We need a small walking humanoid for the university robotics lab. Students will use it to study walking, turning on the spot, squatting and kicking a ball, indoors on a flat floor. We'd build five a year, some for partner labs. It should stand no taller than 900 mm to fit our cabinets, and weigh no more than 8 kg with whatever we bolt on later, so one person can lift it. Size the frame for the full 8 kg on one foot. Each shin must bear 1,040 N along its length. A backward fall counts as 1,000 N on one corner of whatever lands first. For the kick, the shin should swing at 600 degrees a second relative to the thigh, and for a squat the knee should fold 130 degrees.

The servos are bought already, so design around them. Each robot gets fourteen MX-64 (5.5 N m stall, 348 deg/s free, 126 g, horn with eight M2.5 on a 22 mm circle) and eight MX-28 (2.3 N m, 300 deg/s, 72 g, eight M2 on 16 mm), all at 11.1 V. That makes 22 driven joints. It runs on our three-cell packs, 105 x 34 x 25 mm. No hands yet, but leave the small servo's horn pattern at the end of each arm and allow 0.1 kg there. I also want a stop button that cuts the drives but leaves the computer logging, and that you can still reach when the robot is lying on its back.

The small sheet-metal and machine shop down the road makes the pieces. There's no money for moulds or press tools, and two students put the robot together with hand keys, so it has to come apart the same way. Aim for 4,000 euros a robot without the servos.

## Design

**Where fourteen large servos go**

The servos come to 14 × 126 + 8 × 72 = 2,340 g. I budget 5.2 kg for the whole robot and work every load at the 8 kg limit as well. Neck and arms are light, so they take the eight small servos: pan and tilt in the neck, and shoulder pitch, shoulder roll and elbow in each arm. That leaves seven large ones for each leg. Hip yaw, roll and pitch and ankle pitch and roll use five, so the knee gets two.

Both could drive one knee axis. They would share the torque, but the shin would still swing at 348 deg/s, and the kick needs 600. In series their speeds add to 696 deg/s, so I use two knee axes, 45 mm apart, each turning from -5 to 90 degrees. The price is that each servo carries the full knee torque. Folded 130 degrees with the hip over the ankle, the upper axis lies 134 mm from the hip-ankle line. At the 8 kg limit, with about 3.1 kg above each knee, that is 3.1 × 9.81 × 0.134 = 4.1 N m, under the 5.5 N m stall but well over the 1.8 I allow for steady running, a third of stall.

The cabinet would take longer legs, but squat torque grows with length. I stop at 160 mm of thigh and 134 mm of shin, with the ankle 65 mm above the floor.

**Hanging a leg from the pelvis**

If each leg hung straight from the yaw servo's horn, the servo's own output bearing would take all the bending. On one leg at 8 kg that is 78.5 N × 84 mm = 6.6 N m. Instead an 8 mm C45 spindle runs in two flanged bearings 31 mm apart, one in each of two pelvis plates. Each bearing sees about 210 N, and the spindle about 130 MPa in bending. The servo stands behind it, horn down, and turns it through 1:1 gears of module 1 with 24 teeth. Stall puts 5.5 / 0.012 = 458 N on a tooth, so the gears are hobbed from C45 and hardened. An acetal slider between pinion and horn takes 0.5 mm of misalignment, so the horn passes torque only. Two reamed holes in one plate hold the 24 mm gear centres.

These drives could sit under the torso, with the hips as close as 110 mm. That would cut the hip roll torque, but the soles would meet after about 4 degrees of toe-in, and the stack would add some 70 mm of height. I put them beside the torso: half its width is 51.5 mm, plus 4 mm for the gusset's sheet and some air, and half of a 57 mm deck, so each hip lies 84 mm out. Each foot can then toe in about 22 degrees, which turning on the spot needs. Hip roll pays for it.

**Plates between servos**

At five a year with no moulds, the choice is between milled links, printed links and folded sheet. Printed plastic is some thirty times less stiff than aluminium. Milling every side plate from solid would spend the 4,000 euros on chips. So nearly every side, fork and torso panel is 1.9 mm 5052, laser-cut and folded at 2 mm inside radius, an alloy that takes such a bend without cracking. One gauge serves them all. Folds stay open at the corners, and flanges are 16 mm where they carry press nuts.

Sheet can't be tapped in its edge, so the thigh's front and the shin's two cross plates are milled 4 mm 6061 with M2.5 threads in their edges. Where two servos join at hip and ankle, ribs milled from 10 mm 6061 reach between the servos' lugs. Pitch and roll axes then cross at one point. Opposite each horn, except at hip yaw, shoulder pitch and neck pan, sits a turned flange with a ball bearing, so every fork is held on both sides. Spacers, posts and rods are milled or turned 6061. The gear guard and camera box are printed PETG, since they carry almost nothing.

The elbow and neck tilt share one fork and one yoke. The yoke is a U 45 mm deep and only 28 mm wide inside, too narrow for the shop's punch, so it is closed over a mandrel.

The other axes, against 5.5 N m in the legs and 2.3 in the arms:
- Hip pitch, with the leg straight out in front: about 2.7 N m.
- Ankle roll, standing on the sole's outer edge: 78.5 N × 54 mm = 4.2 N m.
- Ankle pitch: the toe is 107 mm ahead of the axis, but the servo stalls with the load 70 mm out (5.5 / 78.5), so it can't lean right onto its toes.
- Shoulder, arm level with 0.1 kg at the tip: about 0.5 for the arm and 0.3 for the load, so 0.8 N m. That is just over the steady 0.77.

Toe down, the rear foot upright stops on a tie rod 23 mm behind the shin's axis, with 5.5 / 0.023 = 239 N at stall.

**Landing on its back**

The pack goes on the back in a folded tray with foam on all six sides, where it can be swapped without opening the torso. The stop button is above it and stands 18 mm proud. A folded hoop stands 36 mm off the back, so hoop and tray land first and leave a hand some room. If one side of the hoop takes the whole 1,000 N, its three M2.5 screws carry 333 N each, and 333 / (2.5 × 1.9) = 70 MPa on the sheet.

With the robot on its back, only 36 - 18 = 18 mm is left under that button, and the robot may still move. So a second one, in series, sits on the front above the upper window, where it then faces up. It has no hoop and a forward fall can strike it, so both buttons are tried after every fall.

**Leads and boards**

A servo's plug carries 3 A without a break, and a large servo alone draws 3.9 A at stall, which its overload limit ends within seconds. Each large servo therefore has its own fused lead, and no lead feeds more than two small ones. Running all of these up through the hip would be a thick bundle, so each thigh holds a small board with six outlets, fed by one heavy pair. Leads cross the hip pitch axis close to it, with a service loop. The main board stands upright in the torso and its sockets are reached through two 78 × 80 mm front windows. Either stop button opens the drive supply there, while the computer's 5 V converter sits ahead of the cut-off.

**Putting it together**

Press nuts and bearings go in first. Each leg is built outward from its knee, and the torso from its floor. The spindle goes up through the lower plate, then gear, shim and pinion, and the deck comes down with its servo. Head and arms follow, and then the legs are hung. The back slides in with both boards, the leads are plugged in through the front windows, and split grommets go in round them. Service runs the other way, with hand tools.

**What holds and what doesn't**

- Height 900 mm: met with the arms down, 756 mm to the head plate and about 785 over the camera lead's loop.
- Mass 8 kg: met by estimate at 5.95 kg, to be weighed. That is 14 % over my own budget.
- 8 kg on one foot: the spindle's 130 MPa is under C45's yield of about 340, but fatigue at its sharp shoulder, the pelvis plates and the hip fork are still to be worked out. The hip roll servo does not hold it. It needs 6.6 N m with the trunk upright and stalls at 5.5. Missed. At 5.95 kg it needs 4.9 N m. The gait must lean the trunk over the standing leg to bring 8 kg well under stall; the angle is to be worked out.
- Shin 1,040 N: not shown, and to be tested. Across one plate's ankle holes, 29 mm² gives 36 MPa, but the plate steps in 20.5 mm below the knee and bends there. With half the load on each plate and nothing bracing the step, that is 520 × 20.5 / 24.4 = 437 MPa, over the sheet's yield of about 190. What the upper cross plate takes off must be worked out before the test, and the step stiffened if that is too little.
- Backward fall: screws and sheet hold. With the blow at the edge of the hoop's 20 mm web, the worst screw takes 333 + 139 = 472 N: 99 MPa on the sheet against 190, and 139 in the screw against about 260 in shear. Buckling of the hoop's sides is to be tested. The tray lands too and a crushed pack can burn, so its corner must also be tested at 1,000 N, with a dummy pack.
- Shin swing 600 deg/s: not shown. The free speed is 696, but at 600 each servo has only 5.5 × (1 - 300/348) = 0.76 N m left. Whether that drives the shin is to be worked out, then tested under load.
- Knee fold 130 degrees: met, 65 on each axis.
- 22 joints, pack size and hand pattern: met, with 2 × 10 + 2 joints, a tray for packs up to 107 × 35 × 26 mm, and eight M2 holes on a 16 mm circle. The 0.1 kg is held for short spells.
- Stop button: met. Either one cuts the drives only, and the front one faces up when the robot lies on its back.
- Hand keys: met. Cross heads would need a screwdriver and soldered inlet wires an iron, so the M2 screws, the camera's among them, have hex sockets like the rest, and the inlet's wires plug into the main board. The M2 nuts take a small spanner. Press nuts and bearings are pressed in by the shop.
- 4,000 euros: not costed; pieces and bought parts have to be priced before release. One sheet gauge, shared forks and yokes, and no moulds or press tools serve it.

The main weakness is endurance. Hip roll and knees work far above their steady rating, so the robot takes a few steps or a kick and then rests. How many steps the heat allows has to be measured, and the lab still has to be asked whether that is enough to study walking. There are no brakes, so it sinks when the drives are cut. It must therefore walk under a safety line that holds the torso; the fixing has to be worked out, and each lab needs a stand.

Neither the line's fixing nor a trunk lean worked out for 8 kg is in the model that follows, whose pose leans 3.6 degrees to the left. Next:

1. Safety line, prices, the frame and shin sums, and the tray, hoop and shin tests, which hold up its release.
2. Trunk lean, before the robot carries more.

design.py (build123d, millimetres) builds the pieces and their assembly, and ends with product, the parts list, where each made piece names the folder of its shop programs. Part 1 of 3:

FILE: design.py
"""Antares, a child-size research humanoid: 22 bus servos in a bare aluminium frame."""
import math
from collections import defaultdict, namedtuple
from functools import cache
from types import SimpleNamespace

from build123d import *


# ---------------------------------------------------------------- stock and holes
T = 1.9  # the 2 mm sheet in the shop's gauge
BEND_R = 2
BEND = BEND_R + T  # outside radius
PLATE = 4
BLOCK = 10
FLANGE, FLANGE_HOLE = 16, 10  # a flange with press nuts, and their row, from the outer face
CLEAR = {2: 2.2, 2.5: 2.7, 3: 3.2}
FLOAT = 3.1  # coarse M2.5 clearance, where a hole meets one across a fold
PITCH = {2: 0.4, 2.5: 0.45, 3: 0.5}
NUT_HOLE = 4.2  # for self-clinching nuts and standoffs
SINK_D, HAND_SINK_D = 5.7, 4.4  # countersinks for ISO 10642 M2.5 and M2
EDGE_TAP = 7.5  # thread in a plate's edge
SLIP = 0.02  # comes off a shaft in a bearing or gear
GRIP = 0.01  # comes off a bearing's seat, N7
SQUEEZE = 0.04  # on plugs
LEAD_IN = 0.8  # on horns, idler flanges and servo ears, over which the forks and yokes are pushed
PCB, PCB_R = 1.6, 2

# ---------------------------------------------------------------- servos
# Stall torque (N m), free speed (degrees a second) and stall current are those at the pack's nominal 11.1 V.
# Dynamixel MX-64 and MX-28 faces. The horn looks along +Z and the tail along -Y; heights are from the case's middle.
LARGE = SimpleNamespace(
    name="Large", width=40.2, core=29, head=13, body=39.5, lug_end=42, tail=48.1, face=17, cover=28, hump=(15, 30.5, 21), back=(15, 39, 20),
    lug_x=17.3, nut_rows=(-8, -30), plain_rows=(0, -19, -38), ear=(11, -45.3), ear_w=6.6, socket_row=-28.5,
    horn_d=28, horn=22, circle=22, screw=2.5, pilot=10, centre_hole=10.4, bearing=(8, 12, 3.5), cap_screw=3, torque=5.5, speed=348, stall=3.9)
SMALL = SimpleNamespace(
    name="Small", width=35.6, core=24, head=12, body=32.5, lug_end=31.5, tail=38.6, face=14, cover=21, hump=(12, 32, 17.75), back=(12, 32, 17.75),
    lug_x=15, nut_rows=(-11, -28), plain_rows=(), ear=(8.5, -35.8), ear_w=7, socket_row=-19,
    horn_d=22, horn=19, circle=16, screw=2, pilot=0, centre_hole=8.6, bearing=(6, 10, 3), cap_screw=2.5, torque=2.3, speed=300, stall=1.3)
VOLTS, RATED = 11.1, 1 / 3  # a servo runs steadily on this share of its stall torque and current
LUG_T, HORN_T, SHAFT_D, SHAFT_L = 4, 4.5, 8, 6
CAP_HEAD, CAP_SOCKET = 1.5, 1
PLUG = (12, 5, 10)  # Molex 5264, four pins at 2.5; it lies in the case's side and goes in along the axis, from the horn's end
PLUG_SUNK, PLUG_Z, SOCKET_DEPTH, SOCKET_WALL = 2, -7, 4, 0.4
SEAM, CASE_SCREW_D, CASE_SCREW_IN = 0.3, 3.4, 3

# ---------------------------------------------------------------- torso, from the middle of the pelvis's underside
HALF, FRONT, BACK, TOP = 51.5, -57, 60, 227
INNER, DEPTH, MID_Y = HALF - T, BACK - FRONT, (FRONT + BACK) / 2
NOTCH_X, NOTCH_Z, NOTCH_R = 33, (16, 209), 5
WINDOW, WINDOW_Z = (78, 80), (67, 157)
FRAME_Y = (FRONT + FLANGE_HOLE, BACK - FLANGE_HOLE)
GUSSET_ROWS, SHOULDER_ROWS = (24, 70), (131, 167, 203)
LID_X = 27
LID_SCREWS = [(x, y) for x in (-LID_X, LID_X) for y in FRAME_Y]
LAP_X, LAP_SCREW_X, LAP_Y = 32, 40, (-48, 0, 38)
WAY_D = 14  # cable ways
ARM_WAY, YAW_WAY, NECK_WAY = (8, 203), (34, 94), (0, 35.4)
BOX_Y, BOX_OUT, BOX_Z, BOX_FLANGE = (-39.5, 30.5), 113, (124, 177, 216.5), 13
BOX_REAR_ROW = BOX_Y[1] + 7.5
RIB_X, RIB_FOOT, RIB_ROWS = 67, 150, (156, 184, 211)
GUSSET_TOP, GUSSET_OUT, GUSSET_FOOT, GUSSET_SET = 79, 58, 8, 0.5
GUSSET_NUT_X = 44

# ---------------------------------------------------------------- electrics
MAIN_BOARD, MAIN_Z, MAIN_STAND = (86, 160), 122, 30
MAIN_HOLES = [(x, y) for x in (-38, 38) for y in (-75, 0, 75)]
# The main board's sockets are reached through the torso's front windows: three look down from its lower edge, the others stand on its front
POWER_ROW, OUTLET_ROW, OUTLET_PITCH, SIGNAL_X = -72, 60, 11, -36
OUTLETS = ("right yaw", "right arm", "right shoulder", "neck", "left shoulder", "left arm", "left yaw")
MAIN_SOCKETS = {"right leg": (-26, POWER_ROW), "left leg": (26, POWER_ROW), **{name: ((k - 3) * OUTLET_PITCH, OUTLET_ROW) for k, name in enumerate(OUTLETS)},
                "stop": (SIGNAL_X, 44), "front stop": (-SIGNAL_X, 44), "switch": (SIGNAL_X, 31), "computer": (SIGNAL_X, 15), "cells": (SIGNAL_X, -16), "service": (SIGNAL_X, -32)}
SUPPLY_SOCKET, SUPPLY_PITCH = (-11.5, POWER_ROW, -4.2), 7.2  # an XT60 on the rear for the inlet's wires, between the right leg's socket and the middle standoff
LEG_OUTLETS = ("hip roll", "hip pitch", "upper knee", "lower knee", "ankle pitch", "ankle roll")
LEG_SOCKETS = {"power": (4, 27), **{name: (6, 19 - 7.2 * k) for k, name in enumerate(LEG_OUTLETS)}, "bus": (-4, -27.5)}
COMPUTER, COMPUTER_Z, LOW_STAND = (56, 85), 137, 6
CARD, CARD_PROUD = (11, 15, 1), 2.5  # microSD, under the computer's lower end
COMPUTER_HOLES = [(x, y) for x in (-24.5, 24.5) for y in (-39, 19)]  # Raspberry Pi, 58 x 49
HEADER_AT, HEADER, HEADER_PINS, HEADER_PLUG_H = (-24.5, -10), (5, 51, 2.5), (3, 49, 6), 14  # its 2 x 20 pins at 2.54
BATTERY, BATTERY_Z, BATTERY_PAD, THERMISTOR_X = (105, 34, 25), 42, (96, 34, 3), 35.5
BAY = (109, 37, BATTERY[2] + 2 * BATTERY_PAD[2])  # takes a pack up to 107 x 35 x 26
BAY_WALL, BAY_END, BAY_GAP, BAY_FLANGE = 98, 26, 11, 32  # lengths of its long and end walls, the leads' way under these, and the flanges' reach
SIDE_PAD, END_PAD = (BAY_WALL, BATTERY[2], (BAY[1] - BATTERY[1]) / 2), (BAY_END, BAY[2] - BATTERY_PAD[2] - BAY_GAP, (BAY[0] - BATTERY[0]) / 2)  # they cover the walls
BATTERY_SCREWS = [(x, y) for x in (-27, 27) for y in (-28, 28)]
INLET_AT, SWITCH_AT, STOP_AT, CELL_WAY = (-28.5, 83), (28.5, 83), (0, 204), (-34.5, 106)  # x and z on the torso's back
FRONT_STOP_AT = (0, 209)  # and on its front, over the upper window
XT60, XT60_NOSE, XT60_GRIP, XT60_KEY = (15.6, 8.2), (13.4, 6, 7.5), 16, 2  # Amass XT60
INLET_FLANGE, INLET_SCREWS, INLET_Z = (32, 12, 4.5), [(-12.5, 0), (12.5, 0)], (-10, 4)  # its ends from the sheet's inner face
ROCKER, STOP_D, STOP_DEPTH = (19, 12.7, 17), 16, 19
CARD_WINDOW = (0, 88, 23, 27)  # a finger reaches 17 below the memory card, which is free after 12.5: x, z, width, height
BACK_WINDOWS = [CARD_WINDOW, (0, 133, 38, 72), *[(x, z, w, h) for w, h, at in ((19, 28, (23.5, 192)), (12, 42, (35.5, 149))) for x, z in (at, (-at[0], at[1]))]]  # the others: air, USB and network plugs
HOOP_OUT, HOOP_WEB, HOOP_EAR, HOOP_EDGE = 36, 20, 201, 6  # the stop guard's height over the back, its web's width, the top of its ears at their outer end, and the metal round its screws
SIDE_WINDOWS = [(-17.5, 44, 45, 58), (-17.5, 157, 45, 62)]  # behind the gussets: y, z, width, height
TERMINAL, TERMINAL_AT = (17, 12, 10), (27, 34)
LEG_BOARD, LEG_BOARD_AT = (28, 64), (19, 32)  # behind the thigh's front and down it
LEG_BOARD_HOLES = [(-10, 28), (10, -28)]

# ---------------------------------------------------------------- pelvis and hip yaw, from the leg's axis
HIP_X, HIP_Y, HIP_DROP = 84, -15, 36
PELVIS_OUT, PELVIS_LIP = 115.5, 8.5
POST_D, POST_L, POST_THREAD = 7.938, 30, 2.5  # 8 mm rod in the shop's size
POSTS = [(x, y) for x in (-23.5, 23.5) for y in (-11, 46)]
DECK_W, DECK_Y, DECK_Z = 57, (-17, 72), T + POST_L
MODULE, TEETH, BACKLASH, GEAR_W, GEAR_HUB_D, GEAR_L, GEAR_FILLET = 1, 24, 0.08, 6, 14, 16, 0.8
CENTRES = MODULE * TEETH
YAW_BEARING, YAW_FLANGE = (8, 14, 4), (15.6, 0.8)  # MF148
YAW_SEAT = YAW_BEARING[1] - GRIP
SPINDLE_FLANGE, SPINDLE_PLAY, SPINDLE_SUNK, SPINDLE_CIRCLE = (26, 2.8), 0.06, 2, 19
SPINDLE_SHORT = 0.6  # its end stays this far inside the upper bearing, so that the cap clamps the ring with any shim
BUSHING_L, SHIM_D = 5.5, 10
END_CAP = (CLEAR[3], 10, 3)  # on spindle and stud: bore, diameter, height
GEAR_Z = YAW_BEARING[2] - YAW_FLANGE[1] + BUSHING_L
KEY, KEY_SUNK, KEYWAY = (2, 14, 2), 1.2, 1  # DIN 6885 A 2 x 2 x 14, and its depths in shaft and hub
PINION_W, PINION_Z, PINION_FLOAT = 6.6, GEAR_Z - 0.2, 0.2
PINION_COLLAR = (16.2, 21, 1)  # its dogs stand on this ring: bore, diameter, height
STUD_FOOT, STUD_SPIGOT = (26, 4.5), 1.7
SLIDER, SLOT, DOG_PLAY = (12, 28, 8.7), (6, 4.3), 0.03  # Oldham coupling: the slider's bore, diameter and height; its slots' width and depth
PINION_DOG, HUB_DOG, HUB_FLANGE = 4, 5.8, 2
GUARD_R, GUARD_WALL, GUARD_FRONT, GUARD_H = 21, 1.6, 4, POST_L - 0.4

# ---------------------------------------------------------------- legs, each link from its upper axis
THIGH, KNEE, SHIN, ANKLE = 160, 45, 134, 65
LEG_IN = LARGE.horn  # inner face of the side plates
EYE_R = LARGE.horn_d / 2
RIB_H, RIB_W, RIB_T = 5.4, 25.8, 6  # ribs between a servo's lugs
BLOCK_OUT = LARGE.width / 2 - RIB_H + BLOCK
BEARING_PLATE_W, INSERT_W, INSERT_CHANNEL = 35, 42, (28.6, 3.2)
INSERT_ENDS, INSERT_ROWS = (4, -34), LARGE.plain_rows[:2]  # short, so that the pitch servo's plug and its wires lie open to the tail
ROLL_Y = BLOCK_OUT + LARGE.face
FORK_Y = (-BLOCK_OUT - LARGE.bearing[2], ROLL_Y + LARGE.horn)  # inner faces of hip cheeks and foot uprights
HIP_PLATE_W, HIP_PLATE_TOP, CHEEK_TOP, CHEEK_SCREWS = 56, 33, 34.2, (-20, 0, 20)
THIGH_FRONT, THIGH_RAKE, THIGH_FRONT_L, PROUD = (-33, -62), 14, 100, 1.3
THIGH_WINDOW, THIGH_WINDOWS, THIGH_ROWS, THIGH_NOTCH = (31, 35), (27.5, 72.5), (6, 50, 94), (1.5, 24)
THIGH_TIES = [(37, 6), (39, 53)]  # behind the thigh's front and down it
THIGH_WAIST, THIGH_HEEL = (-7, -31), (-3.5, -132)  # room for full hip and knee flexion
RELIEF, RELIEF_R = 2.5, (2.4, 5)  # over the knee flange: its depth, and its lower and upper radius
TIE_D, TIE_THREAD = 6.35, 3  # the 6 mm rod in the shop's size
KNEE_WEB, KNEE_DEPTH, KNEE_END, KNEE_PLAY = 7, 42, 10, 0.3
KNEE_SEAT_PLAY, KNEE_SPIGOT, KNEE_COLUMN, KNEE_BAR = 0.06, 2.5, 11, 7.5
KNEE_FACE, KNEE_IN = KNEE_WEB / 2 + 2 * LARGE.face, KNEE_WEB / 2 + LARGE.face + LARGE.horn
STRAP = (5.6, T)
KNEE_PLATE, KNEE_PLATE_Y, KNEE_PLATE_Z, KNEE_WAY = (95, 45), -24, -164, 20
KNEE_POCKET = (54, 32, 2)  # in its rear
KNEE_ARM_SCREWS = [(KNEE_IN + PLATE / 2, z) for z in (-16.5, 0, 16.5)]
KNEE_FLANGE_SCREWS = [(33.5, z) for z in (-10, 10)]
SHIN_HALF, SHIN_BEND, SHIN_SLANT, SHIN_ROW = 20.3, -18, 35, 17
SHIN_WAIST = SHIN_BEND - (KNEE_IN - LEG_IN) / math.tan(math.radians(SHIN_SLANT))
SLANT_ROWS = (10, 26)  # down the slanted part
SHIN_UPPER_WINDOW, SHIN_LOWER_WINDOW = (30, 15), (31, 22)
SHIN_LOWER_Z, SHIN_LOWER_H, SHIN_LOWER_ROWS = -72, 36, (-14.5, 14.5)
SHIN_TIES = [(9, -55), (23, FORK_Y[1] + T + TIE_D / 2 - SHIN)]  # the rear upright stops on the lower one
STOP_LUG_R, STOP_LUG_EDGE = 10, 5  # the lug that carries that tie: its radius, and its reach behind the screw's axis
SOLE, SOLE_AT, SOLE_LIP, SOLE_R = (105, 198), (5, -8), 9, 3
UPRIGHT_W, FOOT_PLATE_W = 40, 43
FOOT_SCREW_X, FOOT_WINDOW = 13, (31, 13)  # the window's width, and how far it stops short of the plate's ends
FOOT_SCREWS = [(x, y) for x in (-FOOT_SCREW_X, FOOT_SCREW_X) for y in (FORK_Y[0] - T + FLANGE_HOLE, FORK_Y[1] + T - FLANGE_HOLE)]

# ---------------------------------------------------------------- arms, neck and head
SHOULDER_X, SHOULDER_Y, SHOULDER_Z = 150, -15, 196.5
SHOULDER_SERVO_X = BOX_OUT - T - SMALL.face
BRACKET_REACH, BRACKET_H = SHOULDER_X - SHOULDER_SERVO_X - SMALL.horn, 34
PRONG = 7  # a plate on a servo's lugs ends this far short of the axis
ARM_L, MOUNT_W, MOUNT_SCREW_X, MOUNT_WAY = 106, 34, 12, 8.5
YOKE_REACH, FORK_REACH, FORK_W = 52, 32, 31
UPPER_ARM = ARM_L + YOKE_REACH
TAPE_Z, TAPE_T = (-92, -39), 0.3
FOREARM, FOREARM_W, FOREARM_DEPTH, FOREARM_START = 181, 30, 46, 36
WEBS, WEB_FLANGE, WEB_ROW, WEB_SCREW_X = (FORK_REACH, 95, 164), 14, 9.5, 9.5
NECK_Y, NECK_Z = -12, TOP - T - SMALL.face + SMALL.horn
HEAD_W, HEAD_H, HEAD_FRONT, HEAD_BACK, HEAD_BACK_W, HEAD_TAPER = 70, 40, -35, 30, 42, 4
CAMERA_BOX, CAMERA_Z, LENS_HOLDER, CASE_WALL = (60, 39, 14), 12.5, 13.5, 2
CAMERA_SCREWS, CAMERA_SEAT = [(x, y) for x in (-23.5, 23.5) for y in (-14, 14)], 7.8
CAMERA_PCB, CAMERA_PCB_Z, CAMERA_PCB_HOLES = (38, 26), 4.4, [(-15.5, 0), (15.5, 0)]
COIL_AT, COIL_STRAP = (10, 40, 33), (5.5, 1, 10)  # where the camera's spare lead is bundled; the strap's inner radius, thickness and width

# ---------------------------------------------------------------- axes: degrees from upright, right-handed about X, Y or Z
LEAN_FORWARD, LEAN_LEFT = 14, 3.6
POSE = {
    "right hip yaw": -8, "right hip roll": -1.5, "right hip pitch": -16, "right upper knee": 0, "right lower knee": 0, "right ankle pitch": 2, "right ankle roll": 3,
    "left hip yaw": 1, "left hip roll": 0, "left hip pitch": -8, "left upper knee": -4, "left lower knee": -4, "left ankle pitch": 2, "left ankle roll": -2,
    "right shoulder pitch": -12, "right shoulder roll": -1.5, "right elbow": -27, "left shoulder pitch": -6, "left shoulder roll": -2.5, "left elbow": -100,
    "neck pan": -3, "neck tilt": 0}

X, Y, Z = Vector(1, 0, 0), Vector(0, 1, 0), Vector(0, 0, 1)
SIDES = {"right": -1, "left": 1}
ABOVE, BELOW = (Align.CENTER, Align.CENTER, Align.MIN), (Align.CENTER, Align.CENTER, Align.MAX)
Tap = namedtuple("Tap", "at along d depth blind", defaults=(True,))


# ================================================================ shared features
def both(points):
    """The points and their mirror images across x = 0."""
    return [(s * x, y) for x, y in points for s in (1, -1)]


def symmetric(half):
    """A closed outline from its right half, listed upward."""
    return [*half, *[(-x, y) for x, y in reversed(half)]]


def polar(r, angle):
    return r * math.cos(math.radians(angle)), r * math.sin(math.radians(angle))


def horn_points(servo, count=8):
    """A horn's eight holes; six leave out the pair toward +Y, four take every other one."""
    used = {8: range(8), 6: (0, 3, 4, 5, 6, 7), 4: (0, 2, 4, 6)}[count]
    return [polar(servo.circle / 2, 22.5 + 45 * k) for k in used]


def lug_points(servo):
    return both([(servo.lug_x, y) for y in servo.nut_rows])


def case_points(servo):
    return lug_points(servo) + both([servo.ear])


def corner_points(servo):
    return both([(servo.lug_x, servo.nut_rows[0]), servo.ear])


def boss_height(servo):
    return servo.horn - servo.face - servo.bearing[2]


def race(bearing):
    """The diameter at which a bearing's two rings meet."""
    return (bearing[0] + bearing[1]) / 2


def collar(bearing):
    """The diameter of a shoulder that touches the inner ring only."""
    return race(bearing) - 0.2


def on_thigh(behind, down):
    """y and z of a place behind the thigh's raked front and down it."""
    c, s = polar(1, THIGH_RAKE)
    return THIGH_FRONT[0] + behind * c - down * s, THIGH_FRONT[1] - behind * s - down * c


def on_slant(side, down):
    """A place on the inner face of the shin's slanted part, and the way out there."""
    c, s = polar(1, SHIN_SLANT)
    return (side * (KNEE_IN - down * s), SHIN_BEND - down * c), (side * c, -s)


def tangent(point, r, turn):
    """Where a line from the point touches a circle about the origin."""
    return polar(r, math.degrees(math.atan2(point[1], point[0]) + turn * math.acos(r / math.hypot(*point))))


def outline(points, mode=Mode.ADD):
    turning = sum(a[0] * b[1] - b[0] * a[1] for a, b in zip(points, [*points[1:], points[0]]))
    return Polygon(*(points if turning > 0 else points[::-1]), align=None, mode=mode)


def band(width, y0, y1, r=0, mode=Mode.ADD):
    """A rectangle about x = 0 from y0 to y1, with corner radius r."""
    with Locations((0, (y0 + y1) / 2)):
        return RectangleRounded(width, abs(y1 - y0), r, mode=mode) if r else Rectangle(width, abs(y1 - y0), mode=mode)


def holes(points, d):
    with Locations(*points):
        Circle(d / 2, mode=Mode.SUBTRACT)


def horn_holes(servo, at=(0, 0)):
    with Locations(at):
        holes(horn_points(servo), CLEAR[servo.screw])
        holes([(0, 0)], servo.centre_hole)


def servo_opening(servo, screws):
    """The window for a servo's horn and gear hump, with its screw holes."""
    with BuildSketch(mode=Mode.PRIVATE) as opening:
        Circle(servo.horn_d / 2 + 0.5)
        band(servo.horn_d + 1, 0, -servo.hump[1] - 0.5)
        fillet(opening.vertices().group_by(Axis.Y)[0], 1)
        with Locations(*screws):
            Circle(CLEAR[2.5] / 2)
    return opening.sketch


def folded(*corners):
    """The section of folded sheet, from the corners of its middle line."""
    with BuildSketch(mode=Mode.PRIVATE) as section:
        with BuildLine():
            FilletPolyline(*corners, radius=BEND_R + T / 2)
        trace(line_width=T)
    return section.sketch


def channel(width, base, tip):
    """A folded U of that outer width, with its outer face at y = base and its legs ending at y = tip."""
    x, y = (width - T) / 2, base + math.copysign(T / 2, tip - base)
    return folded((-x, tip), (-x, y), (x, y), (x, tip))


def pierce(plane, points, d):
    """Holes through everything, square to the plane."""
    with Locations(plane), Locations(*points):
        Cylinder(d / 2, 4 * TOP, mode=Mode.SUBTRACT)


def countersink(plane, points, depth):
    with Locations(plane), Locations(*points):
        Cylinder(CLEAR[2.5] / 2, depth, align=BELOW, mode=Mode.SUBTRACT)
        Cone(CLEAR[2.5] / 2, SINK_D / 2, (SINK_D - CLEAR[2.5]) / 2, align=BELOW, mode=Mode.SUBTRACT)


def sink_below(z, points, depth):
    countersink(Plane((0, 0, z), X, -Z), [(x, -y) for x, y in points], depth)


def drilled_depth(tap):
    return tap.depth + 2 * PITCH[tap.d]


def tapped(taps):
    for tap in taps:
        with Locations(Plane(tap.at, z_dir=tap.along)):
            Cylinder(tap.d / 2, tap.depth, align=ABOVE, mode=Mode.SUBTRACT)
            if tap.blind:
                Cylinder((tap.d - PITCH[tap.d]) / 2, drilled_depth(tap), align=ABOVE, mode=Mode.SUBTRACT)


def side_taps(rows):
    return [Tap((s * LEG_IN, y, -PLATE / 2), (-s, 0, 0), 2.5, EDGE_TAP) for s in (1, -1) for y in rows]


def rib_taps(rows):
    return [Tap((s * RIB_W / 2, y, LARGE.lug_x - BLOCK_OUT), (-s, 0, 0), 2.5, EDGE_TAP) for s in (1, -1) for y in rows]


def near(shapes, points):
    """The edges or corners whose middles lie at these points."""
    return [s for s in shapes if any((s.center() - Vector(p)).length < 0.01 for p in points)]


def turned(*corners):
    """Half the section of a round piece, as (radius, z)."""
    with BuildSketch(Plane.XZ, mode=Mode.PRIVATE) as section:
        outline(corners)
    return section.sketch


def rims(part, *which):
    """The round edges of a turned piece at these (radius, z)."""
    return [e for e in part.edges().filter_by(GeomType.CIRCLE) if any(abs(e.radius - r) < 0.005 and abs(e.arc_center.Z - z) < 0.005 for r, z in which)]


# ================================================================ torso
def torso_frame(windows, nuts=()):
    """A tray with four flanges and open corners; its outer face is y = 0."""
    with BuildPart() as frame:
        extrude(Pos(0, 0, NOTCH_Z[0]) * channel(2 * INNER, 0, FLANGE), NOTCH_Z[1] - NOTCH_Z[0], dir=Z)
        low, high = 2.5 * T, TOP - 1.5 * T
        extrude(Plane.YZ * folded((FLANGE, low), (T / 2, low), (T / 2, high), (FLANGE, high)), NOTCH_X, both=True)
        fillet(near(frame.edges(), [(x, T / 2, z) for x, z in both([(NOTCH_X, z) for z in NOTCH_Z])]), NOTCH_R)
        with BuildSketch(Plane.XZ):
            for x, z, w, h, corner in windows:
                with Locations((x, z)):
                    RectangleRounded(w, h, corner)
            for at, d in nuts:
                with Locations(at):
                    Circle(d / 2)
        extrude(amount=-T, mode=Mode.SUBTRACT)
        pierce(Plane.YZ, [(FLANGE_HOLE, z) for z in GUSSET_ROWS + SHOULDER_ROWS], NUT_HOLE)
        pierce(Plane.XY, both([(LID_X, FLANGE_HOLE)]), NUT_HOLE)
    return frame.part


def raised(points, z):
    return [(x, y + z) for x, y in points]


def make_torso_front():
    return torso_frame([(0, z, *WINDOW, 2) for z in WINDOW_Z], [(FRONT_STOP_AT, STOP_D + 0.2)])


def make_torso_back():  # it is fitted turned round, so its x is the torso's -x
    pressed = raised(MAIN_HOLES, MAIN_Z) + raised(COMPUTER_HOLES, COMPUTER_Z) + raised(BATTERY_SCREWS, BATTERY_Z)
    cutouts = [*[(*window, 3) for window in BACK_WINDOWS], (*INLET_AT, XT60[0] + 0.6, XT60[1] + 0.6, 0.5), (*SWITCH_AT, ROCKER[0] + 0.2, ROCKER[1] + 0.2, 0.2)]
    round_holes = [*[(at, NUT_HOLE) for at in pressed], *[((INLET_AT[0] + x, INLET_AT[1]), CLEAR[2.5]) for x, _ in INLET_SCREWS], (STOP_AT, STOP_D + 0.2), (CELL_WAY, WAY_D)]
    return torso_frame([(-x, *rest) for x, *rest in cutouts], [((-x, z), d) for (x, z), d in round_holes])


def make_torso_side():
    with BuildPart() as side:
        with BuildSketch(Plane.YZ):
            with Locations((MID_Y, 0)):
                band(DEPTH, T, TOP, 2)
            holes([(y, z) for y in FRAME_Y for z in GUSSET_ROWS + SHOULDER_ROWS], FLOAT)
            holes([(BOX_REAR_ROW, z) for z in SHOULDER_ROWS[::2]], NUT_HOLE)
            holes([ARM_WAY, YAW_WAY], WAY_D)
            for y, z, w, h in SIDE_WINDOWS:
                with Locations((y, z)):
                    RectangleRounded(w, h, 5, mode=Mode.SUBTRACT)
        extrude(amount=T / 2, both=True)
    return side.part


def make_torso_top():
    with BuildPart() as top:
        with BuildSketch():
            band(2 * INNER - 0.4, FRONT, BACK, 2)
            holes(LID_SCREWS, FLOAT)
            holes([NECK_WAY], WAY_D)
        extrude(amount=T)
        extrude(Pos(0, NECK_Y) * Rot(0, 0, 180) * servo_opening(SMALL, corner_points(SMALL)), T, mode=Mode.SUBTRACT)
    return top.part


FLOOR_NUTS = [*both([(LAP_SCREW_X, y) for y in LAP_Y]), TERMINAL_AT]


def make_torso_floor():
    with BuildPart() as floor:
        with BuildSketch():
            band(2 * INNER - 0.4, FRONT, BACK, 2)
            holes(LID_SCREWS, FLOAT)
            holes(FLOOR_NUTS, NUT_HOLE)
            band(58, FRONT + FLANGE, -3, 5, Mode.SUBTRACT)  # lightening window
        extrude(amount=T)
    return floor.part


def mirrored(shape):
    with BuildPart() as other:
        add(shape)
        mirror(about=Plane.YZ, mode=Mode.REPLACE)
    return other.part


@cache
def make_left_shoulder_box():
    """A hat section whose two webs are the shoulder's gussets; x = 0 lies on the torso's side."""
    out, (tip, low, high) = BOX_OUT - HALF, BOX_Z
    front, rear = BOX_Y[0] + T / 2, BOX_Y[1] - T / 2
    with BuildPart() as box:
        hat = folded((T / 2, BOX_Y[0] - BOX_FLANGE), (T / 2, front), (out - T / 2, front), (out - T / 2, rear), (T / 2, rear), (T / 2, BOX_Y[1] + BOX_FLANGE))
        extrude(Pos(0, 0, tip) * hat, high - tip, dir=Z)
        with BuildSketch(Plane.XZ):
            outline([(BEND, tip), (out, tip), (out, low), (out - BEND, low)])
        extrude(amount=DEPTH, both=True, mode=Mode.SUBTRACT)
        extrude(Plane((out, SHOULDER_Y, SHOULDER_Z), Z, X) * servo_opening(SMALL, corner_points(SMALL)), -T, mode=Mode.SUBTRACT)
        pierce(Plane.YZ, [(FRAME_Y[0], z) for z in SHOULDER_ROWS] + [(BOX_REAR_ROW, z) for z in SHOULDER_ROWS[::2]], FLOAT)
        pierce(Plane.XZ, [(RIB_X + FLANGE_HOLE - HALF, z) for z in RIB_ROWS], FLOAT)
        with BuildSketch(Plane.XZ.offset(-BOX_Y[1])) as windows:  # they lighten the rear web
            outline([(8, 138), (20, 150), (20, 200), (8, 200)])
            outline([(31, 160), (53, 182), (53, 200), (31, 200)])
            fillet(windows.vertices(), 2)
        extrude(amount=T, mode=Mode.SUBTRACT)
    return box.part


def make_right_shoulder_box():
    return mirrored(make_left_shoulder_box())


RIB_SPAN = BOX_Y[1] - BOX_Y[0] - 2 * T


def make_shoulder_rib():
    with BuildPart() as rib:
        extrude(Pos(0, 0, RIB_FOOT) * channel(RIB_SPAN, 0, FLANGE), BOX_Z[2] - RIB_FOOT, dir=Z)
        pierce(Plane.YZ, [(FLANGE_HOLE, z) for z in RIB_ROWS], NUT_HOLE)
        with BuildSketch(Plane.XZ):  # lightening window
            band(RIB_SPAN - 16, RIB_FOOT + 7, BOX_Z[2] - 10, 6)
        extrude(amount=-T, mode=Mode.SUBTRACT)
    return rib.part


GUSSET_SPAN = DEPTH - 2 * GUSSET_SET
GUSSET_NUTS = both([(GUSSET_SPAN / 2 - FLANGE_HOLE, GUSSET_NUT_X)])


def make_hip_gusset():
    """A U on the torso's side, y = 0; its legs are the triangles, each with a foot on the pelvis plate."""
    edge, relief = GUSSET_SPAN / 2, BEND + 3
    with BuildPart() as gusset:
        for s in (1, -1):
            foot = folded((s * (edge - T / 2), GUSSET_FOOT), (s * (edge - T / 2), 1.5 * T), (s * (edge - FLANGE), 1.5 * T))
            extrude(Plane.XZ.offset(-relief) * foot, GUSSET_OUT - relief, dir=Y)
        with BuildSketch():
            outline(symmetric([(edge - BEND, relief), (edge - FLANGE, relief + FLANGE)]))
        extrude(amount=2 * T, mode=Mode.SUBTRACT)
        extrude(Pos(0, 0, GUSSET_FOOT) * channel(GUSSET_SPAN, 0, GUSSET_OUT), GUSSET_TOP - GUSSET_FOOT, dir=Z)
        with BuildSketch(Plane.YZ):
            outline([(BEND, GUSSET_TOP), (GUSSET_OUT, T + BEND), (GUSSET_OUT, GUSSET_TOP)])
        extrude(amount=edge, both=True, mode=Mode.SUBTRACT)
        pierce(Plane.XZ, [(y - MID_Y, z) for y in FRAME_Y for z in GUSSET_ROWS], FLOAT)
        pierce(Plane.XY, GUSSET_NUTS, NUT_HOLE)
        with BuildSketch(Plane.XZ):  # lightening window
            band(GUSSET_SPAN - 2 * FLANGE, GUSSET_FOOT + 6, GUSSET_TOP - 6, 6)
        extrude(amount=-T, mode=Mode.SUBTRACT)
    return gusset.part


def make_battery_box():
    """A folded tray; z = 0 lies on the torso's back, to which its long walls lead the blow of a fall round the pack."""
    w, h, d = BAY
    wall, top = (h + T) / 2, d + T / 2
    with BuildPart() as box:
        hat = folded((-BAY_FLANGE, T / 2), (-wall, T / 2), (-wall, top), (wall, top), (wall, T / 2), (BAY_FLANGE, T / 2))
        extrude(Plane.YZ * hat, BAY_WALL / 2, both=True)
        extrude(Plane.XZ * channel(w + 2 * T, d + T, BAY_GAP), BAY_END / 2, both=True)
        fillet(near(box.edges(), [(i * BAY_WALL / 2, k * BAY_END / 2, top) for i in (1, -1) for k in (1, -1)]), 2)
        with BuildSketch():
            for i, k in ((1, 1), (1, -1), (-1, 1), (-1, -1)):
                outline([(i * BAY_WALL / 2, k * (h / 2 + BEND)), (i * BAY_WALL / 2, k * BAY_FLANGE), (i * NOTCH_X, k * BAY_FLANGE)])
        extrude(amount=T, mode=Mode.SUBTRACT)
        pierce(Plane.XY, BATTERY_SCREWS, FLOAT)
    return box.part


def make_stop_guard():
    """A hoop across the back, on three screws in each side of the torso. It lands with the battery's tray in a fall; the stop button lies 14 below its ears, open to the rear.
    With the robot on its back, the front button is the one to press; a hand reaches the switch and the inlet from the sides."""
    low, middle, high = SHOULDER_ROWS
    foot, bend = FRAME_Y[1] - HOOP_EDGE, BACK + HOOP_OUT - BEND
    web = [(y, middle + s * HOOP_WEB / 2) for y, s in ((bend, -1), (bend + BEND, -1), (bend + BEND, 1), (bend, 1))]
    corners = [(bend, HOOP_EAR), (BACK, high + HOOP_EDGE), (foot, high + HOOP_EDGE), (foot, low - HOOP_EDGE), (BACK, low - HOOP_EDGE)]
    with BuildPart() as guard:
        extrude(channel(2 * (HALF + T), BACK + HOOP_OUT, foot), TOP, dir=Z)
        with BuildSketch(Plane.YZ) as ear:
            outline(web + corners)
            fillet(near(ear.vertices(), corners), 4)
            holes([(FRAME_Y[1], z) for z in SHOULDER_ROWS], CLEAR[2.5])
            with Locations((BACK + 12, high - 16)):  # lightening windows
                RectangleRounded(22, 22, 5, mode=Mode.SUBTRACT)
            holes([(BACK + 6, middle - 17)], 16)
        extrude(amount=HALF + T, both=True, mode=Mode.INTERSECT)
    return guard.part


def bare_board(size, screws):
    with BuildPart() as board:
        with BuildSketch():
            RectangleRounded(*size, PCB_R)
            holes(screws, CLEAR[2.5])
        extrude(amount=PCB)
    return board.part


def make_main_board():
    return bare_board(MAIN_BOARD, MAIN_HOLES)


def make_leg_board():
    return bare_board(LEG_BOARD, LEG_BOARD_HOLES)


# ================================================================ pelvis and hip yaw
SPINDLE_SCREWS = [polar(SPINDLE_CIRCLE / 2, 45 + 90 * k) for k in range(4)]  # the pinion's stud has the same four
PELVIS_SINKS = [*POSTS, *raised(SPINDLE_SCREWS, CENTRES), *[(LAP_SCREW_X - HIP_X, y - HIP_Y) for y in LAP_Y], *[(HALF + out - HIP_X, MID_Y + y - HIP_Y) for y, out in GUSSET_NUTS]]
PELVIS_SEATS = [((0, 0), YAW_SEAT), ((0, CENTRES), YAW_BEARING[0])]  # for the spindle's bearing and the pinion's stud; they hold the gears' centres


@cache
def make_left_pelvis_plate():
    out = PELVIS_OUT - HIP_X - T / 2
    with BuildPart() as plate:
        extrude(Plane.XZ.offset(HIP_Y - FRONT) * folded((LAP_X - HIP_X, T / 2), (out, T / 2), (out, PELVIS_LIP)), DEPTH, dir=Y)
        for at, d in PELVIS_SEATS:
            pierce(Plane.XY, [at], d)
        sink_below(0, PELVIS_SINKS, T)
    return plate.part


def make_right_pelvis_plate():
    return mirrored(make_left_pelvis_plate())


def make_pelvis_deck():
    with BuildPart() as deck:
        with BuildSketch():
            band(DECK_W, *DECK_Y, 3)
            holes([(0, 0)], YAW_SEAT)
        extrude(amount=T)
        extrude(Pos(0, CENTRES) * Rot(0, 0, 180) * servo_opening(LARGE, lug_points(LARGE)), T, mode=Mode.SUBTRACT)
        countersink(Plane.XY.offset(T), POSTS, T)
    return deck.part


def rod(d, length, thread):
    with BuildPart() as bar:
        Cylinder(d / 2, length, align=ABOVE)
        chamfer(bar.edges().filter_by(GeomType.CIRCLE), 0.3)
        tapped([Tap((0, 0, 0), Z, thread, EDGE_TAP), Tap((0, 0, length), -Z, thread, EDGE_TAP)])
    return bar.part


def make_pelvis_post():
    return rod(POST_D, POST_L, POST_THREAD)


def make_tie_rod():
    return rod(TIE_D, 2 * LEG_IN, TIE_THREAD)


JOURNAL_R, COLLAR_R = (YAW_BEARING[0] - SLIP) / 2, collar(YAW_BEARING) / 2
UPPER_RING = DECK_Z + T + YAW_FLANGE[1]  # the outer face of the spindle's upper bearing
SPINDLE_Z = (HIP_PLATE_TOP - HIP_DROP - SPINDLE_SUNK, UPPER_RING - SPINDLE_SHORT)
SPINDLE_END = Tap((0, 0, SPINDLE_Z[1]), (0, 0, -1), 3, EDGE_TAP)
SPINDLE_TAPS = [Tap((x, y, SPINDLE_Z[0]), (0, 0, 1), 2.5, SPINDLE_FLANGE[1], False) for x, y in SPINDLE_SCREWS]
KEY_SEAT = Plane((JOURNAL_R - KEY_SUNK, 0, GEAR_Z + GEAR_L / 2), Y, X)
# The end cap clamps both inner rings, two bushings, the gear and a shim on the spindle's collar. The shim is chosen after measuring from the posts' tops
# to the upper bushing, for 0.02 to 0.07 of end float; 0.1 to 0.8 covers the 0.25 by which sheets, posts and flanges stray.
SHIM_Z = (GEAR_Z + GEAR_L + BUSHING_L, UPPER_RING - YAW_BEARING[2])


def key_outline():
    with BuildSketch(mode=Mode.PRIVATE) as shape:
        SlotOverall(KEY[1], KEY[0], rotation=90)
    return shape.sketch


def make_yaw_spindle():
    (low, high), r = SPINDLE_Z, (SPINDLE_FLANGE[0] - SPINDLE_PLAY) / 2
    with BuildPart() as spindle:
        top, seat = low + SPINDLE_FLANGE[1], -YAW_FLANGE[1]
        revolve(turned((0, low), (r, low), (r, top), (COLLAR_R, top), (COLLAR_R, seat), (JOURNAL_R, seat), (JOURNAL_R, high), (0, high)), Axis.Z)
        chamfer(rims(spindle, (r, low), (JOURNAL_R, high)), 0.4)
        tapped([SPINDLE_END, *SPINDLE_TAPS])
        extrude(KEY_SEAT * key_outline(), KEY[2], mode=Mode.SUBTRACT)
    return spindle.part


BUSHING_D = (YAW_BEARING[0] + 0.1, 2 * COLLAR_R)


def make_yaw_bushing():  # one on each side of the gear
    with BuildPart() as bushing:
        add(ring(*BUSHING_D, 0, BUSHING_L))
        chamfer(bushing.edges().filter_by(GeomType.CIRCLE), 0.3)
    return bushing.part


def make_end_cap():
    bore, d, height = END_CAP
    with BuildPart() as cap:
        add(ring(bore, d, 0, height))
        chamfer(rims(cap, (d / 2, height)), 0.3)
    return cap.part


def gear_outline():
    pitch_r = MODULE * TEETH / 2
    base_r, root_r, tip_r = pitch_r * math.cos(math.radians(20)), pitch_r - 1.25 * MODULE, pitch_r + MODULE

    def involute(r):
        return math.degrees(math.sqrt((r / base_r) ** 2 - 1) - math.acos(base_r / r))

    half = math.degrees((math.pi * MODULE / 2 - BACKLASH) / (2 * pitch_r)) + involute(pitch_r)
    radii = [base_r + (tip_r - base_r) * k / 4 for k in range(5)]
    with BuildSketch(mode=Mode.PRIVATE) as teeth:
        with BuildLine():
            for k in range(TEETH):
                at, step = k * 360 / TEETH, 360 / TEETH
                rise, fall = ([polar(r, at + s * (half - involute(r))) for r in radii] for s in (-1, 1))
                Line(polar(root_r, at - half), rise[0])
                Spline(*rise)
                ThreePointArc(rise[-1], polar(tip_r, at), fall[-1])
                Spline(*fall[::-1])
                Line(fall[0], polar(root_r, at + half))
                ThreePointArc(polar(root_r, at + half), polar(root_r, at + step / 2), polar(root_r, at + step - half))
        make_face()
    return teeth.sketch


def make_yaw_gear():
    """Keyed on the spindle: at stall the key's flank bears 145 MPa."""
    bore = YAW_BEARING[0] / 2
    with BuildPart() as gear:
        extrude(gear_outline(), GEAR_W, dir=Z)
        Cylinder(GEAR_HUB_D / 2, GEAR_L, align=ABOVE)
        pierce(Plane.XY, [(0, 0)], 2 * bore)
        chamfer(rims(gear, (GEAR_HUB_D / 2, GEAR_L), (bore, 0), (bore, GEAR_L)), 0.4)
        fillet(rims(gear, (GEAR_HUB_D / 2, GEAR_W)), GEAR_FILLET)
        Box(bore + KEYWAY, KEY[0], GEAR_L, align=(Align.MIN, Align.CENTER, Align.MIN), mode=Mode.SUBTRACT)
    return gear.part


PINION_RINGS = (PINION_Z - YAW_FLANGE[1], PINION_Z + PINION_W + YAW_FLANGE[1])  # the outer faces of the pinion's two bearings
STUD_Z = (T - STUD_SPIGOT, PINION_RINGS[1] + PINION_FLOAT)
STUD_END = Tap((0, 0, STUD_Z[1]), (0, 0, -1), 3, EDGE_TAP)
STUD_TAPS = [Tap((x, y, T + STUD_FOOT[1]), (0, 0, -1), 2.5, STUD_FOOT[1], False) for x, y in SPINDLE_SCREWS]


def make_pinion_stud():
    """Spigoted into the pelvis plate, it alone locates the pinion. The cap seats on its end, and shuts both bearings in against its collar with 0.2 of float."""
    (low, high), r, top = STUD_Z, STUD_FOOT[0] / 2, T + STUD_FOOT[1]
    with BuildPart() as stud:
        revolve(turned((0, low), (JOURNAL_R, low), (JOURNAL_R, T), (r, T), (r, top), (COLLAR_R, top), (COLLAR_R, PINION_RINGS[0]), (JOURNAL_R, PINION_RINGS[0]), (JOURNAL_R, high), (0, high)), Axis.Z)
        chamfer(rims(stud, (JOURNAL_R, low), (JOURNAL_R, high)), 0.3)
        tapped([STUD_END, *STUD_TAPS])
    return stud.part


DOG_W = SLOT[0] - DOG_PLAY
SLIDER_Z, HUB_TOP = PINION_Z + PINION_W + PINION_COLLAR[2], DECK_Z + T + LARGE.face - LARGE.horn


def make_yaw_pinion():
    """A flanged bearing is pressed into each face. Its two dogs lie along X."""
    bore, d, height = PINION_COLLAR
    with BuildPart() as pinion:
        extrude(gear_outline(), PINION_W, dir=Z)
        add(ring(bore, d, PINION_W, PINION_W + height + PINION_DOG))
        with Locations(*[(0, s * (d + DOG_W) / 2, PINION_W + height) for s in (1, -1)]):
            Box(d, d, PINION_DOG, align=ABOVE, mode=Mode.SUBTRACT)
        pierce(Plane.XY, [(0, 0)], YAW_SEAT)
        chamfer(rims(pinion, (YAW_SEAT / 2, 0), (YAW_SEAT / 2, PINION_W)), 0.3)
    return pinion.part


def make_yaw_slider():
    """Floats between the pinion's dogs and the hub's, so that the horn passes torque only: the servo may stand 0.5 off the stud's axis, and 0.5 high or low. At stall its slots bear 30 MPa."""
    (bore, d, height), (width, depth) = SLIDER, SLOT
    with BuildPart() as slider:
        add(ring(bore, d, 0, height))
        for z, way, turn in ((0, 1, 0), (height, -1, 90)):
            with BuildSketch(Plane.YZ.rotated((0, 0, turn))):
                outline(symmetric([(width / 2 + 0.4, z), (width / 2, z + 0.4 * way), (width / 2, z + depth * way)]))
            extrude(amount=d, both=True, mode=Mode.SUBTRACT)
    return slider.part


HUB_BORE, HUB_SCREWS = LARGE.pilot + 0.05, [polar(LARGE.circle / 2, 45 + 90 * k) for k in range(4)]


def make_yaw_hub():
    """z = 0 lies on the horn, whose pilot centres it. Its two dogs lie along X, and are fitted across the pinion's."""
    with BuildPart() as hub:
        add(ring(HUB_BORE, LARGE.horn_d, -HUB_FLANGE - HUB_DOG, 0))
        with Locations(*[(0, s * (LARGE.horn_d + DOG_W) / 2, -HUB_FLANGE) for s in (1, -1)]):
            Box(LARGE.horn_d, LARGE.horn_d, HUB_DOG, align=BELOW, mode=Mode.SUBTRACT)
        chamfer(rims(hub, (HUB_BORE / 2, 0)), 0.4)
        pierce(Plane.XY, HUB_SCREWS, CLEAR[2.5])
    return hub.part


def make_gear_guard():
    """A sleeve between the pelvis plates; four toes at its foot locate it between the posts."""
    middle, span = (GUARD_FRONT + CENTRES) / 2, CENTRES - GUARD_FRONT
    with BuildPart() as guard:
        with BuildSketch():
            for x, y in POSTS:
                with Locations((x / 2, (y + middle) / 2)):
                    Rectangle(math.hypot(x, y - middle), 6, rotation=math.degrees(math.atan2(y - middle, x)))
            holes(POSTS, POST_D + 0.4)
        extrude(amount=3)
        with BuildSketch():
            with Locations((0, middle)):
                SlotCenterToCenter(span, 2 * GUARD_R, rotation=90)
        extrude(amount=GUARD_H)
        with BuildSketch():
            with Locations((0, middle)):
                SlotCenterToCenter(span, 2 * (GUARD_R - GUARD_WALL), rotation=90)
        extrude(amount=GUARD_H, mode=Mode.SUBTRACT)
        with BuildSketch(Plane.XY.offset(GUARD_H)):  # room for the servo's hump and screws
            band(DECK_W, CENTRES + 4, DECK_Y[1])
        extrude(amount=-3, mode=Mode.SUBTRACT)
    return guard.part


# ================================================================ hip and ankle
HIP_PLATE_TAPS = [Tap((x, y, -PLATE / 2), (0, way, 0), 2.5, EDGE_TAP) for y, way in zip(FORK_Y, (1, -1)) for x in CHEEK_SCREWS]


def make_hip_plate():
    with BuildPart() as plate:
        with BuildSketch():
            band(HIP_PLATE_W, *FORK_Y)
            band(42, 20, 52, 5, Mode.SUBTRACT)  # lightening window
        extrude(amount=-PLATE)
        Cylinder(SPINDLE_FLANGE[0] / 2, SPINDLE_SUNK, align=BELOW, mode=Mode.SUBTRACT)
        chamfer(rims(plate, (SPINDLE_FLANGE[0] / 2, 0)), 0.3)
        sink_below(-PLATE, SPINDLE_SCREWS, PLATE)
        tapped(HIP_PLATE_TAPS)
    return plate.part


def make_hip_cheek():
    corner = (HIP_PLATE_W / 2, HIP_PLATE_TOP - PLATE)
    with BuildPart() as cheek:
        with BuildSketch() as shape:
            outline(symmetric([tangent(corner, EYE_R, -1), corner, (corner[0], CHEEK_TOP)]))
            fillet(shape.vertices().group_by(Axis.Y)[-1], 1)
            Circle(EYE_R)
            horn_holes(LARGE)
            band(13, -7.8, -20, 2, Mode.SUBTRACT)
            holes([(x, HIP_PLATE_TOP - PLATE / 2) for x in CHEEK_SCREWS], CLEAR[2.5])
        extrude(amount=T)
    return cheek.part


def ribbed_plate(width, ends, top, rows):
    """A plate on a large servo's side, with ribs that reach between its lugs; z = 0 is the stock's outer face."""
    with BuildPart() as plate:
        with BuildSketch(Plane.XY.offset(top)):
            band(width, *ends, 2)
        extrude(amount=RIB_H - BLOCK - top)
        with BuildSketch(Plane.XY.offset(-BLOCK)):
            with Locations(*[(0, y) for y in rows]):
                Rectangle(RIB_W, RIB_T)
        extrude(amount=RIB_H)
        chamfer(plate.edges().group_by(Axis.Z)[0], 0.3)
        tapped(rib_taps(rows))
    return plate.part


def make_bearing_plate():
    boss = boss_height(LARGE)
    with BuildPart() as plate:
        add(ribbed_plate(BEARING_PLATE_W, (LARGE.head, -LARGE.tail), -boss, LARGE.plain_rows))
        Cylinder(collar(LARGE.bearing) / 2, boss, align=BELOW)
        Cylinder(LARGE.bearing[0] / 2 + SLIP, CAP_SOCKET, align=BELOW, mode=Mode.SUBTRACT)
        tapped([Tap((0, 0, 0), -Z, LARGE.cap_screw, BLOCK, False)])
    return plate.part

def make_servo_insert():
    with BuildPart() as block:
        add(ribbed_plate(INSERT_W, INSERT_ENDS, 0, INSERT_ROWS))
        with BuildSketch():  # room for the roll servo's back cover
            band(INSERT_CHANNEL[0], *INSERT_ENDS)
        extrude(amount=-INSERT_CHANNEL[1], mode=Mode.SUBTRACT)
        sink_below(RIB_H - BLOCK, lug_points(LARGE), BLOCK)
    return block.part


def flange_taps(servo):
    return [Tap((x, y, 0), (0, 0, -1), servo.screw, HORN_T, False) for x, y in horn_points(servo)]


def idler_flange(servo):
    """The horn's twin on the servo's back; its lip bears on the outer ring only."""
    seat, width = servo.bearing[1] - GRIP, servo.bearing[2]
    r, lip = servo.horn_d / 2, seat / 2 - 0.5
    with BuildPart() as flange:
        revolve(turned((lip, -HORN_T), (r, -HORN_T), (r, 0), (seat / 2, 0), (seat / 2, -width), (lip, -width)), Axis.Z)
        chamfer(rims(flange, (r, 0)), LEAD_IN)
        chamfer(rims(flange, (seat / 2, 0)), 0.3)
        tapped(flange_taps(servo))
    return flange.part


def make_large_idler_flange():
    return idler_flange(LARGE)


def make_small_idler_flange():
    return idler_flange(SMALL)


def idler_cap(servo):
    """Passes through the inner ring into the socket, and clamps the ring on the boss."""
    bore, _, width = servo.bearing
    hole, r, head, tip = CLEAR[servo.cap_screw] / 2, (bore - SLIP) / 2, collar(servo.bearing) / 2, 0.2 - width - CAP_SOCKET
    with BuildPart() as cap:
        revolve(turned((hole, tip), (r, tip), (r, 0), (head, 0), (head, CAP_HEAD), (hole, CAP_HEAD)), Axis.Z)
        chamfer(rims(cap, (r, tip)), 0.3)
    return cap.part


def make_large_idler_cap():
    return idler_cap(LARGE)


def make_small_idler_cap():
    return idler_cap(SMALL)


# ================================================================ thigh and knee
THIGH_SCREWS = [on_thigh(PLATE / 2, down) for down in THIGH_ROWS]
THIGH_TIE_POINTS = [on_thigh(*at) for at in THIGH_TIES]
THIGH_STANDOFFS = [on_thigh(LEG_BOARD_AT[0] - x, LEG_BOARD_AT[1] - y) for x, y in LEG_BOARD_HOLES]


@cache
def make_left_thigh_side():
    """The plate toward +X, with a flange folded outward onto the knee plate. Over the flange it is 19 wide, beside a round relief."""
    seat = KNEE_PLATE_Y - PLATE
    fold, high, low = seat - BEND, KNEE_PLATE_Z + KNEE_PLATE[1] / 2, KNEE_PLATE_Z - KNEE_PLATE[1] / 2
    front = [THIGH_WAIST, on_thigh(-PROUD, -2), on_thigh(-PROUD, THIGH_FRONT_L + 1), (fold - 7, low)]
    relief, rear = [(fold - RELIEF, high), (fold - RELIEF, THIGH_HEEL[1])], [THIGH_HEEL, (EYE_R, THIGH_WAIST[1])]
    with BuildPart() as side:
        with BuildSketch(Plane.YZ.offset(LEG_IN)) as shape:
            outline([tangent(THIGH_WAIST, EYE_R, -1), *front, (fold, low), (fold, high), *relief, *rear, (EYE_R, 0)])
            fillet(near(shape.vertices(), front + rear), 4)
            for corner, r in zip(relief, RELIEF_R):
                fillet(near(shape.vertices(), [corner]), r)
            Circle(EYE_R)
            horn_holes(LARGE)
            holes(THIGH_SCREWS, CLEAR[2.5])
            holes(THIGH_TIE_POINTS, CLEAR[3])
        extrude(amount=T)
        wing = folded((LEG_IN + T / 2, fold - 0.1), (LEG_IN + T / 2, seat - T / 2), (KNEE_PLATE[0] / 2, seat - T / 2))
        extrude(Pos(0, 0, low) * wing, KNEE_PLATE[1], dir=Z)
        fillet(side.edges().filter_by(Axis.Y).group_by(Axis.X)[-1], 2)
        pierce(Plane.YZ, THIGH_STANDOFFS, NUT_HOLE)  # the leg board's standoffs; in the plate opposite, the key reaches its screws here
        pierce(Plane.XZ, raised(KNEE_ARM_SCREWS + KNEE_FLANGE_SCREWS, KNEE_PLATE_Z), FLOAT)
    return side.part


def make_right_thigh_side():
    return mirrored(make_left_thigh_side())


THIGH_FRONT_TAPS = side_taps([-down for down in THIGH_ROWS])


def make_thigh_front():
    with BuildPart() as plate:
        with BuildSketch():
            band(2 * LEG_IN, 0, -THIGH_FRONT_L)
            with Locations(*[(0, -down) for down in THIGH_WINDOWS]):
                RectangleRounded(*THIGH_WINDOW, 4, mode=Mode.SUBTRACT)
                with Locations(*both([(LEG_IN - THIGH_NOTCH[0] + 4, 0)])):
                    SlotOverall(THIGH_NOTCH[1], 8, rotation=90, mode=Mode.SUBTRACT)
        extrude(amount=-PLATE)
        tapped(THIGH_FRONT_TAPS)
    return plate.part


KNEE_PLATE_TAPS = [Tap((x, y, 0), (0, 0, -1), 2.5, PLATE, False) for x, y in both(KNEE_FLANGE_SCREWS)]


def make_knee_plate():
    """z = 0 is its rear, on which the knee arms stand."""
    with BuildPart() as plate:
        with BuildSketch():
            RectangleRounded(*KNEE_PLATE, 1)
            holes([(0, 0)], KNEE_WAY)
            holes(both(KNEE_ARM_SCREWS), CLEAR[2.5])
        extrude(amount=-PLATE)
        with BuildSketch():
            RectangleRounded(*KNEE_POCKET[:2], 4)
        extrude(amount=-KNEE_POCKET[2], mode=Mode.SUBTRACT)
        tapped(KNEE_PLATE_TAPS)
    return plate.part


KNEE_ARM_TAPS = [Tap((KNEE_PLATE_Y, KNEE_PLATE_Z + THIGH + z, -PLATE / 2), (1, 0, 0), 2.5, EDGE_TAP) for _, z in KNEE_ARM_SCREWS]


def make_knee_arm():
    high, low = (KNEE_PLATE_Z + THIGH + s * (KNEE_PLATE[1] / 2 - 2) for s in (1, -1))
    root = KNEE_PLATE_Y + 9
    with BuildPart() as arm:
        with BuildSketch():
            outline([(KNEE_PLATE_Y, low), (root, low), tangent((root, low), EYE_R, 1), tangent((root, high), EYE_R, -1), (root, high), (KNEE_PLATE_Y, high)])
            Circle(EYE_R)
            horn_holes(LARGE)
        extrude(amount=-PLATE)
        tapped(KNEE_ARM_TAPS)
    return arm.part


KNEE_BOSS_D, KNEE_HORNS = collar(LARGE.bearing), both([(LARGE.lug_x, 0)])
KNEE_LUGS = both([(LARGE.lug_x, LARGE.plain_rows[-1])])
KNEE_SPACER_TAPS = [Tap((x, row, 0), (0, 0, -1), 2.5, KNEE_WEB, False) for x, y in KNEE_LUGS for row in (y, -KNEE - y)]


def make_knee_spacer():
    """Both servos' backs are screwed to it. On each axis one bore takes a servo's boss and, from the other side, the spigot of its idler's post."""
    with BuildPart() as spacer:
        with BuildSketch():
            band(KNEE_DEPTH, KNEE_END, -KNEE - KNEE_END, 4)
            band(LARGE.cover + 1, LARGE.back[1] + 0.2 - KNEE, -LARGE.back[1] - 0.2, 3, Mode.SUBTRACT)  # room for the back covers
            for y, way in ((0, 1), (-KNEE, -1)):
                holes([(0, y)], KNEE_BOSS_D + KNEE_SEAT_PLAY)
                holes(raised(KNEE_HORNS, y), CLEAR[2.5])
                holes(both([(10.5, y + 4 * way)]), 8)
        extrude(amount=-KNEE_WEB)
        chamfer(rims(spacer, ((KNEE_BOSS_D + KNEE_SEAT_PLAY) / 2, 0)), 0.3)
        tapped(KNEE_SPACER_TAPS)
    return spacer.part


KNEE_POST_L, EAR_SLOT = 2 * LARGE.face, (LARGE.ear_w + 2 * KNEE_PLAY, LUG_T + KNEE_PLAY)
HORN_STEP = (LARGE.ear[0] + EAR_SLOT[0] / 2, KNEE - LARGE.lug_end - KNEE_PLAY)  # x and y of the corner that clears a servo's lugs
KNEE_POST_TAPS = [Tap((x, y, z), (0, 0, way), 2.5, KNEE_BAR, False) for x, y in KNEE_HORNS for z, way in ((0, -1), (-KNEE_POST_L, 1))]
KNEE_CAP_TAP = Tap((0, 0, boss_height(LARGE)), (0, 0, -1), LARGE.cap_screw, 9)


def knee_post_section(top, foot):
    """The post's I, between these heights."""
    with BuildSketch(mode=Mode.PRIVATE) as section:
        band(LARGE.width, top, foot)
        with Locations(*both([((KNEE_COLUMN + LARGE.width) / 2, 0)])):
            band(LARGE.width, -KNEE_BAR, KNEE_BAR - KNEE_POST_L, 5, Mode.SUBTRACT)
    return section.sketch


def make_knee_post():
    """Stands on the spacer behind one servo's tail, +Y, and carries the other servo's idler on the Z axis; z = 0 is level with the servo's face."""
    boss, foot = boss_height(LARGE), -KNEE_POST_L
    with BuildPart() as post:
        extrude(Plane.XZ * knee_post_section(0, foot), BLOCK / 2, both=True)
        with BuildSketch():
            with Locations(*both([(HORN_STEP[0] + BLOCK / 2, 0)])):
                band(BLOCK, HORN_STEP[1], BLOCK)
        extrude(amount=foot, mode=Mode.SUBTRACT)
        with Locations(*[(x, 0, z) for x, _ in both([LARGE.ear]) for z in (0, foot)]):
            Box(EAR_SLOT[0], BLOCK, 2 * EAR_SLOT[1], mode=Mode.SUBTRACT)
        with Locations((0, 0, boss)):
            Cylinder(KNEE_BOSS_D / 2, boss + KNEE_POST_L + KNEE_SPIGOT, align=BELOW)
            Cylinder(LARGE.bearing[0] / 2 + SLIP, CAP_SOCKET, align=BELOW, mode=Mode.SUBTRACT)
        chamfer(rims(post, (KNEE_BOSS_D / 2, foot - KNEE_SPIGOT)), 0.4)
        tapped([*KNEE_POST_TAPS, KNEE_CAP_TAP])
    return post.part


def make_knee_strap():
    """Ties a servo's front lugs to the post; the key reaches a back lug's screw through its third hole."""
    with BuildPart() as strap:
        with BuildSketch():
            band(STRAP[0], LARGE.nut_rows[0] + 4, -KNEE - 3.5, 2.5)
            holes([(0, y) for y in (*LARGE.nut_rows, LARGE.plain_rows[-1], -KNEE)], CLEAR[2.5])
        extrude(amount=STRAP[1])
    return strap.part


# ================================================================ shin and foot
def slant_plane(side, down):
    (x, z), (nx, nz) = on_slant(side, down)
    return Plane((x, 0, z), Y, (nx, 0, nz))


@cache
def make_left_shin_side():
    """The plate toward +X, joggled in from the knee to the ankle."""
    shift = T / 2 * math.tan(math.radians(SHIN_SLANT / 2))
    knee, ankle = KNEE_IN + T / 2, LEG_IN + T / 2
    shoulder, calf = (SHIN_HALF, SHIN_BEND + 3), (SHIN_HALF, SHIN_LOWER_Z - SHIN_LOWER_H / 2)
    rear = SHIN_TIES[1][0] + STOP_LUG_EDGE
    with BuildPart() as side:
        extrude(Plane.XZ * folded((knee, EYE_R + 1), (knee, SHIN_BEND - shift), (ankle, SHIN_WAIST - shift), (ankle, -SHIN - EYE_R - 1)), rear + 1, both=True)
        with BuildSketch(Plane.YZ):
            outline(symmetric([*raised([tangent((calf[0], calf[1] + SHIN), EYE_R, -1)], -SHIN), calf, shoulder, tangent(shoulder, EYE_R, 1)]))
            with Locations((rear - STOP_LUG_R, SHIN_TIES[1][1])):  # lug for the stop
                Circle(STOP_LUG_R)
            for z in (0, -SHIN):
                with Locations((0, z)):
                    Circle(EYE_R)
                horn_holes(LARGE, (0, z))
            holes([(-SHIN_ROW, SHIN_LOWER_Z + z) for z in SHIN_LOWER_ROWS], CLEAR[2.5])
            holes(SHIN_TIES, CLEAR[3])
        extrude(amount=2 * KNEE_IN, mode=Mode.INTERSECT)
        with Locations(*[slant_plane(1, down) for down in SLANT_ROWS]), Locations((-SHIN_ROW, 0)):
            Cylinder(CLEAR[2.5] / 2, 3 * T, mode=Mode.SUBTRACT)
    return side.part


def make_right_shin_side():
    return mirrored(make_left_shin_side())
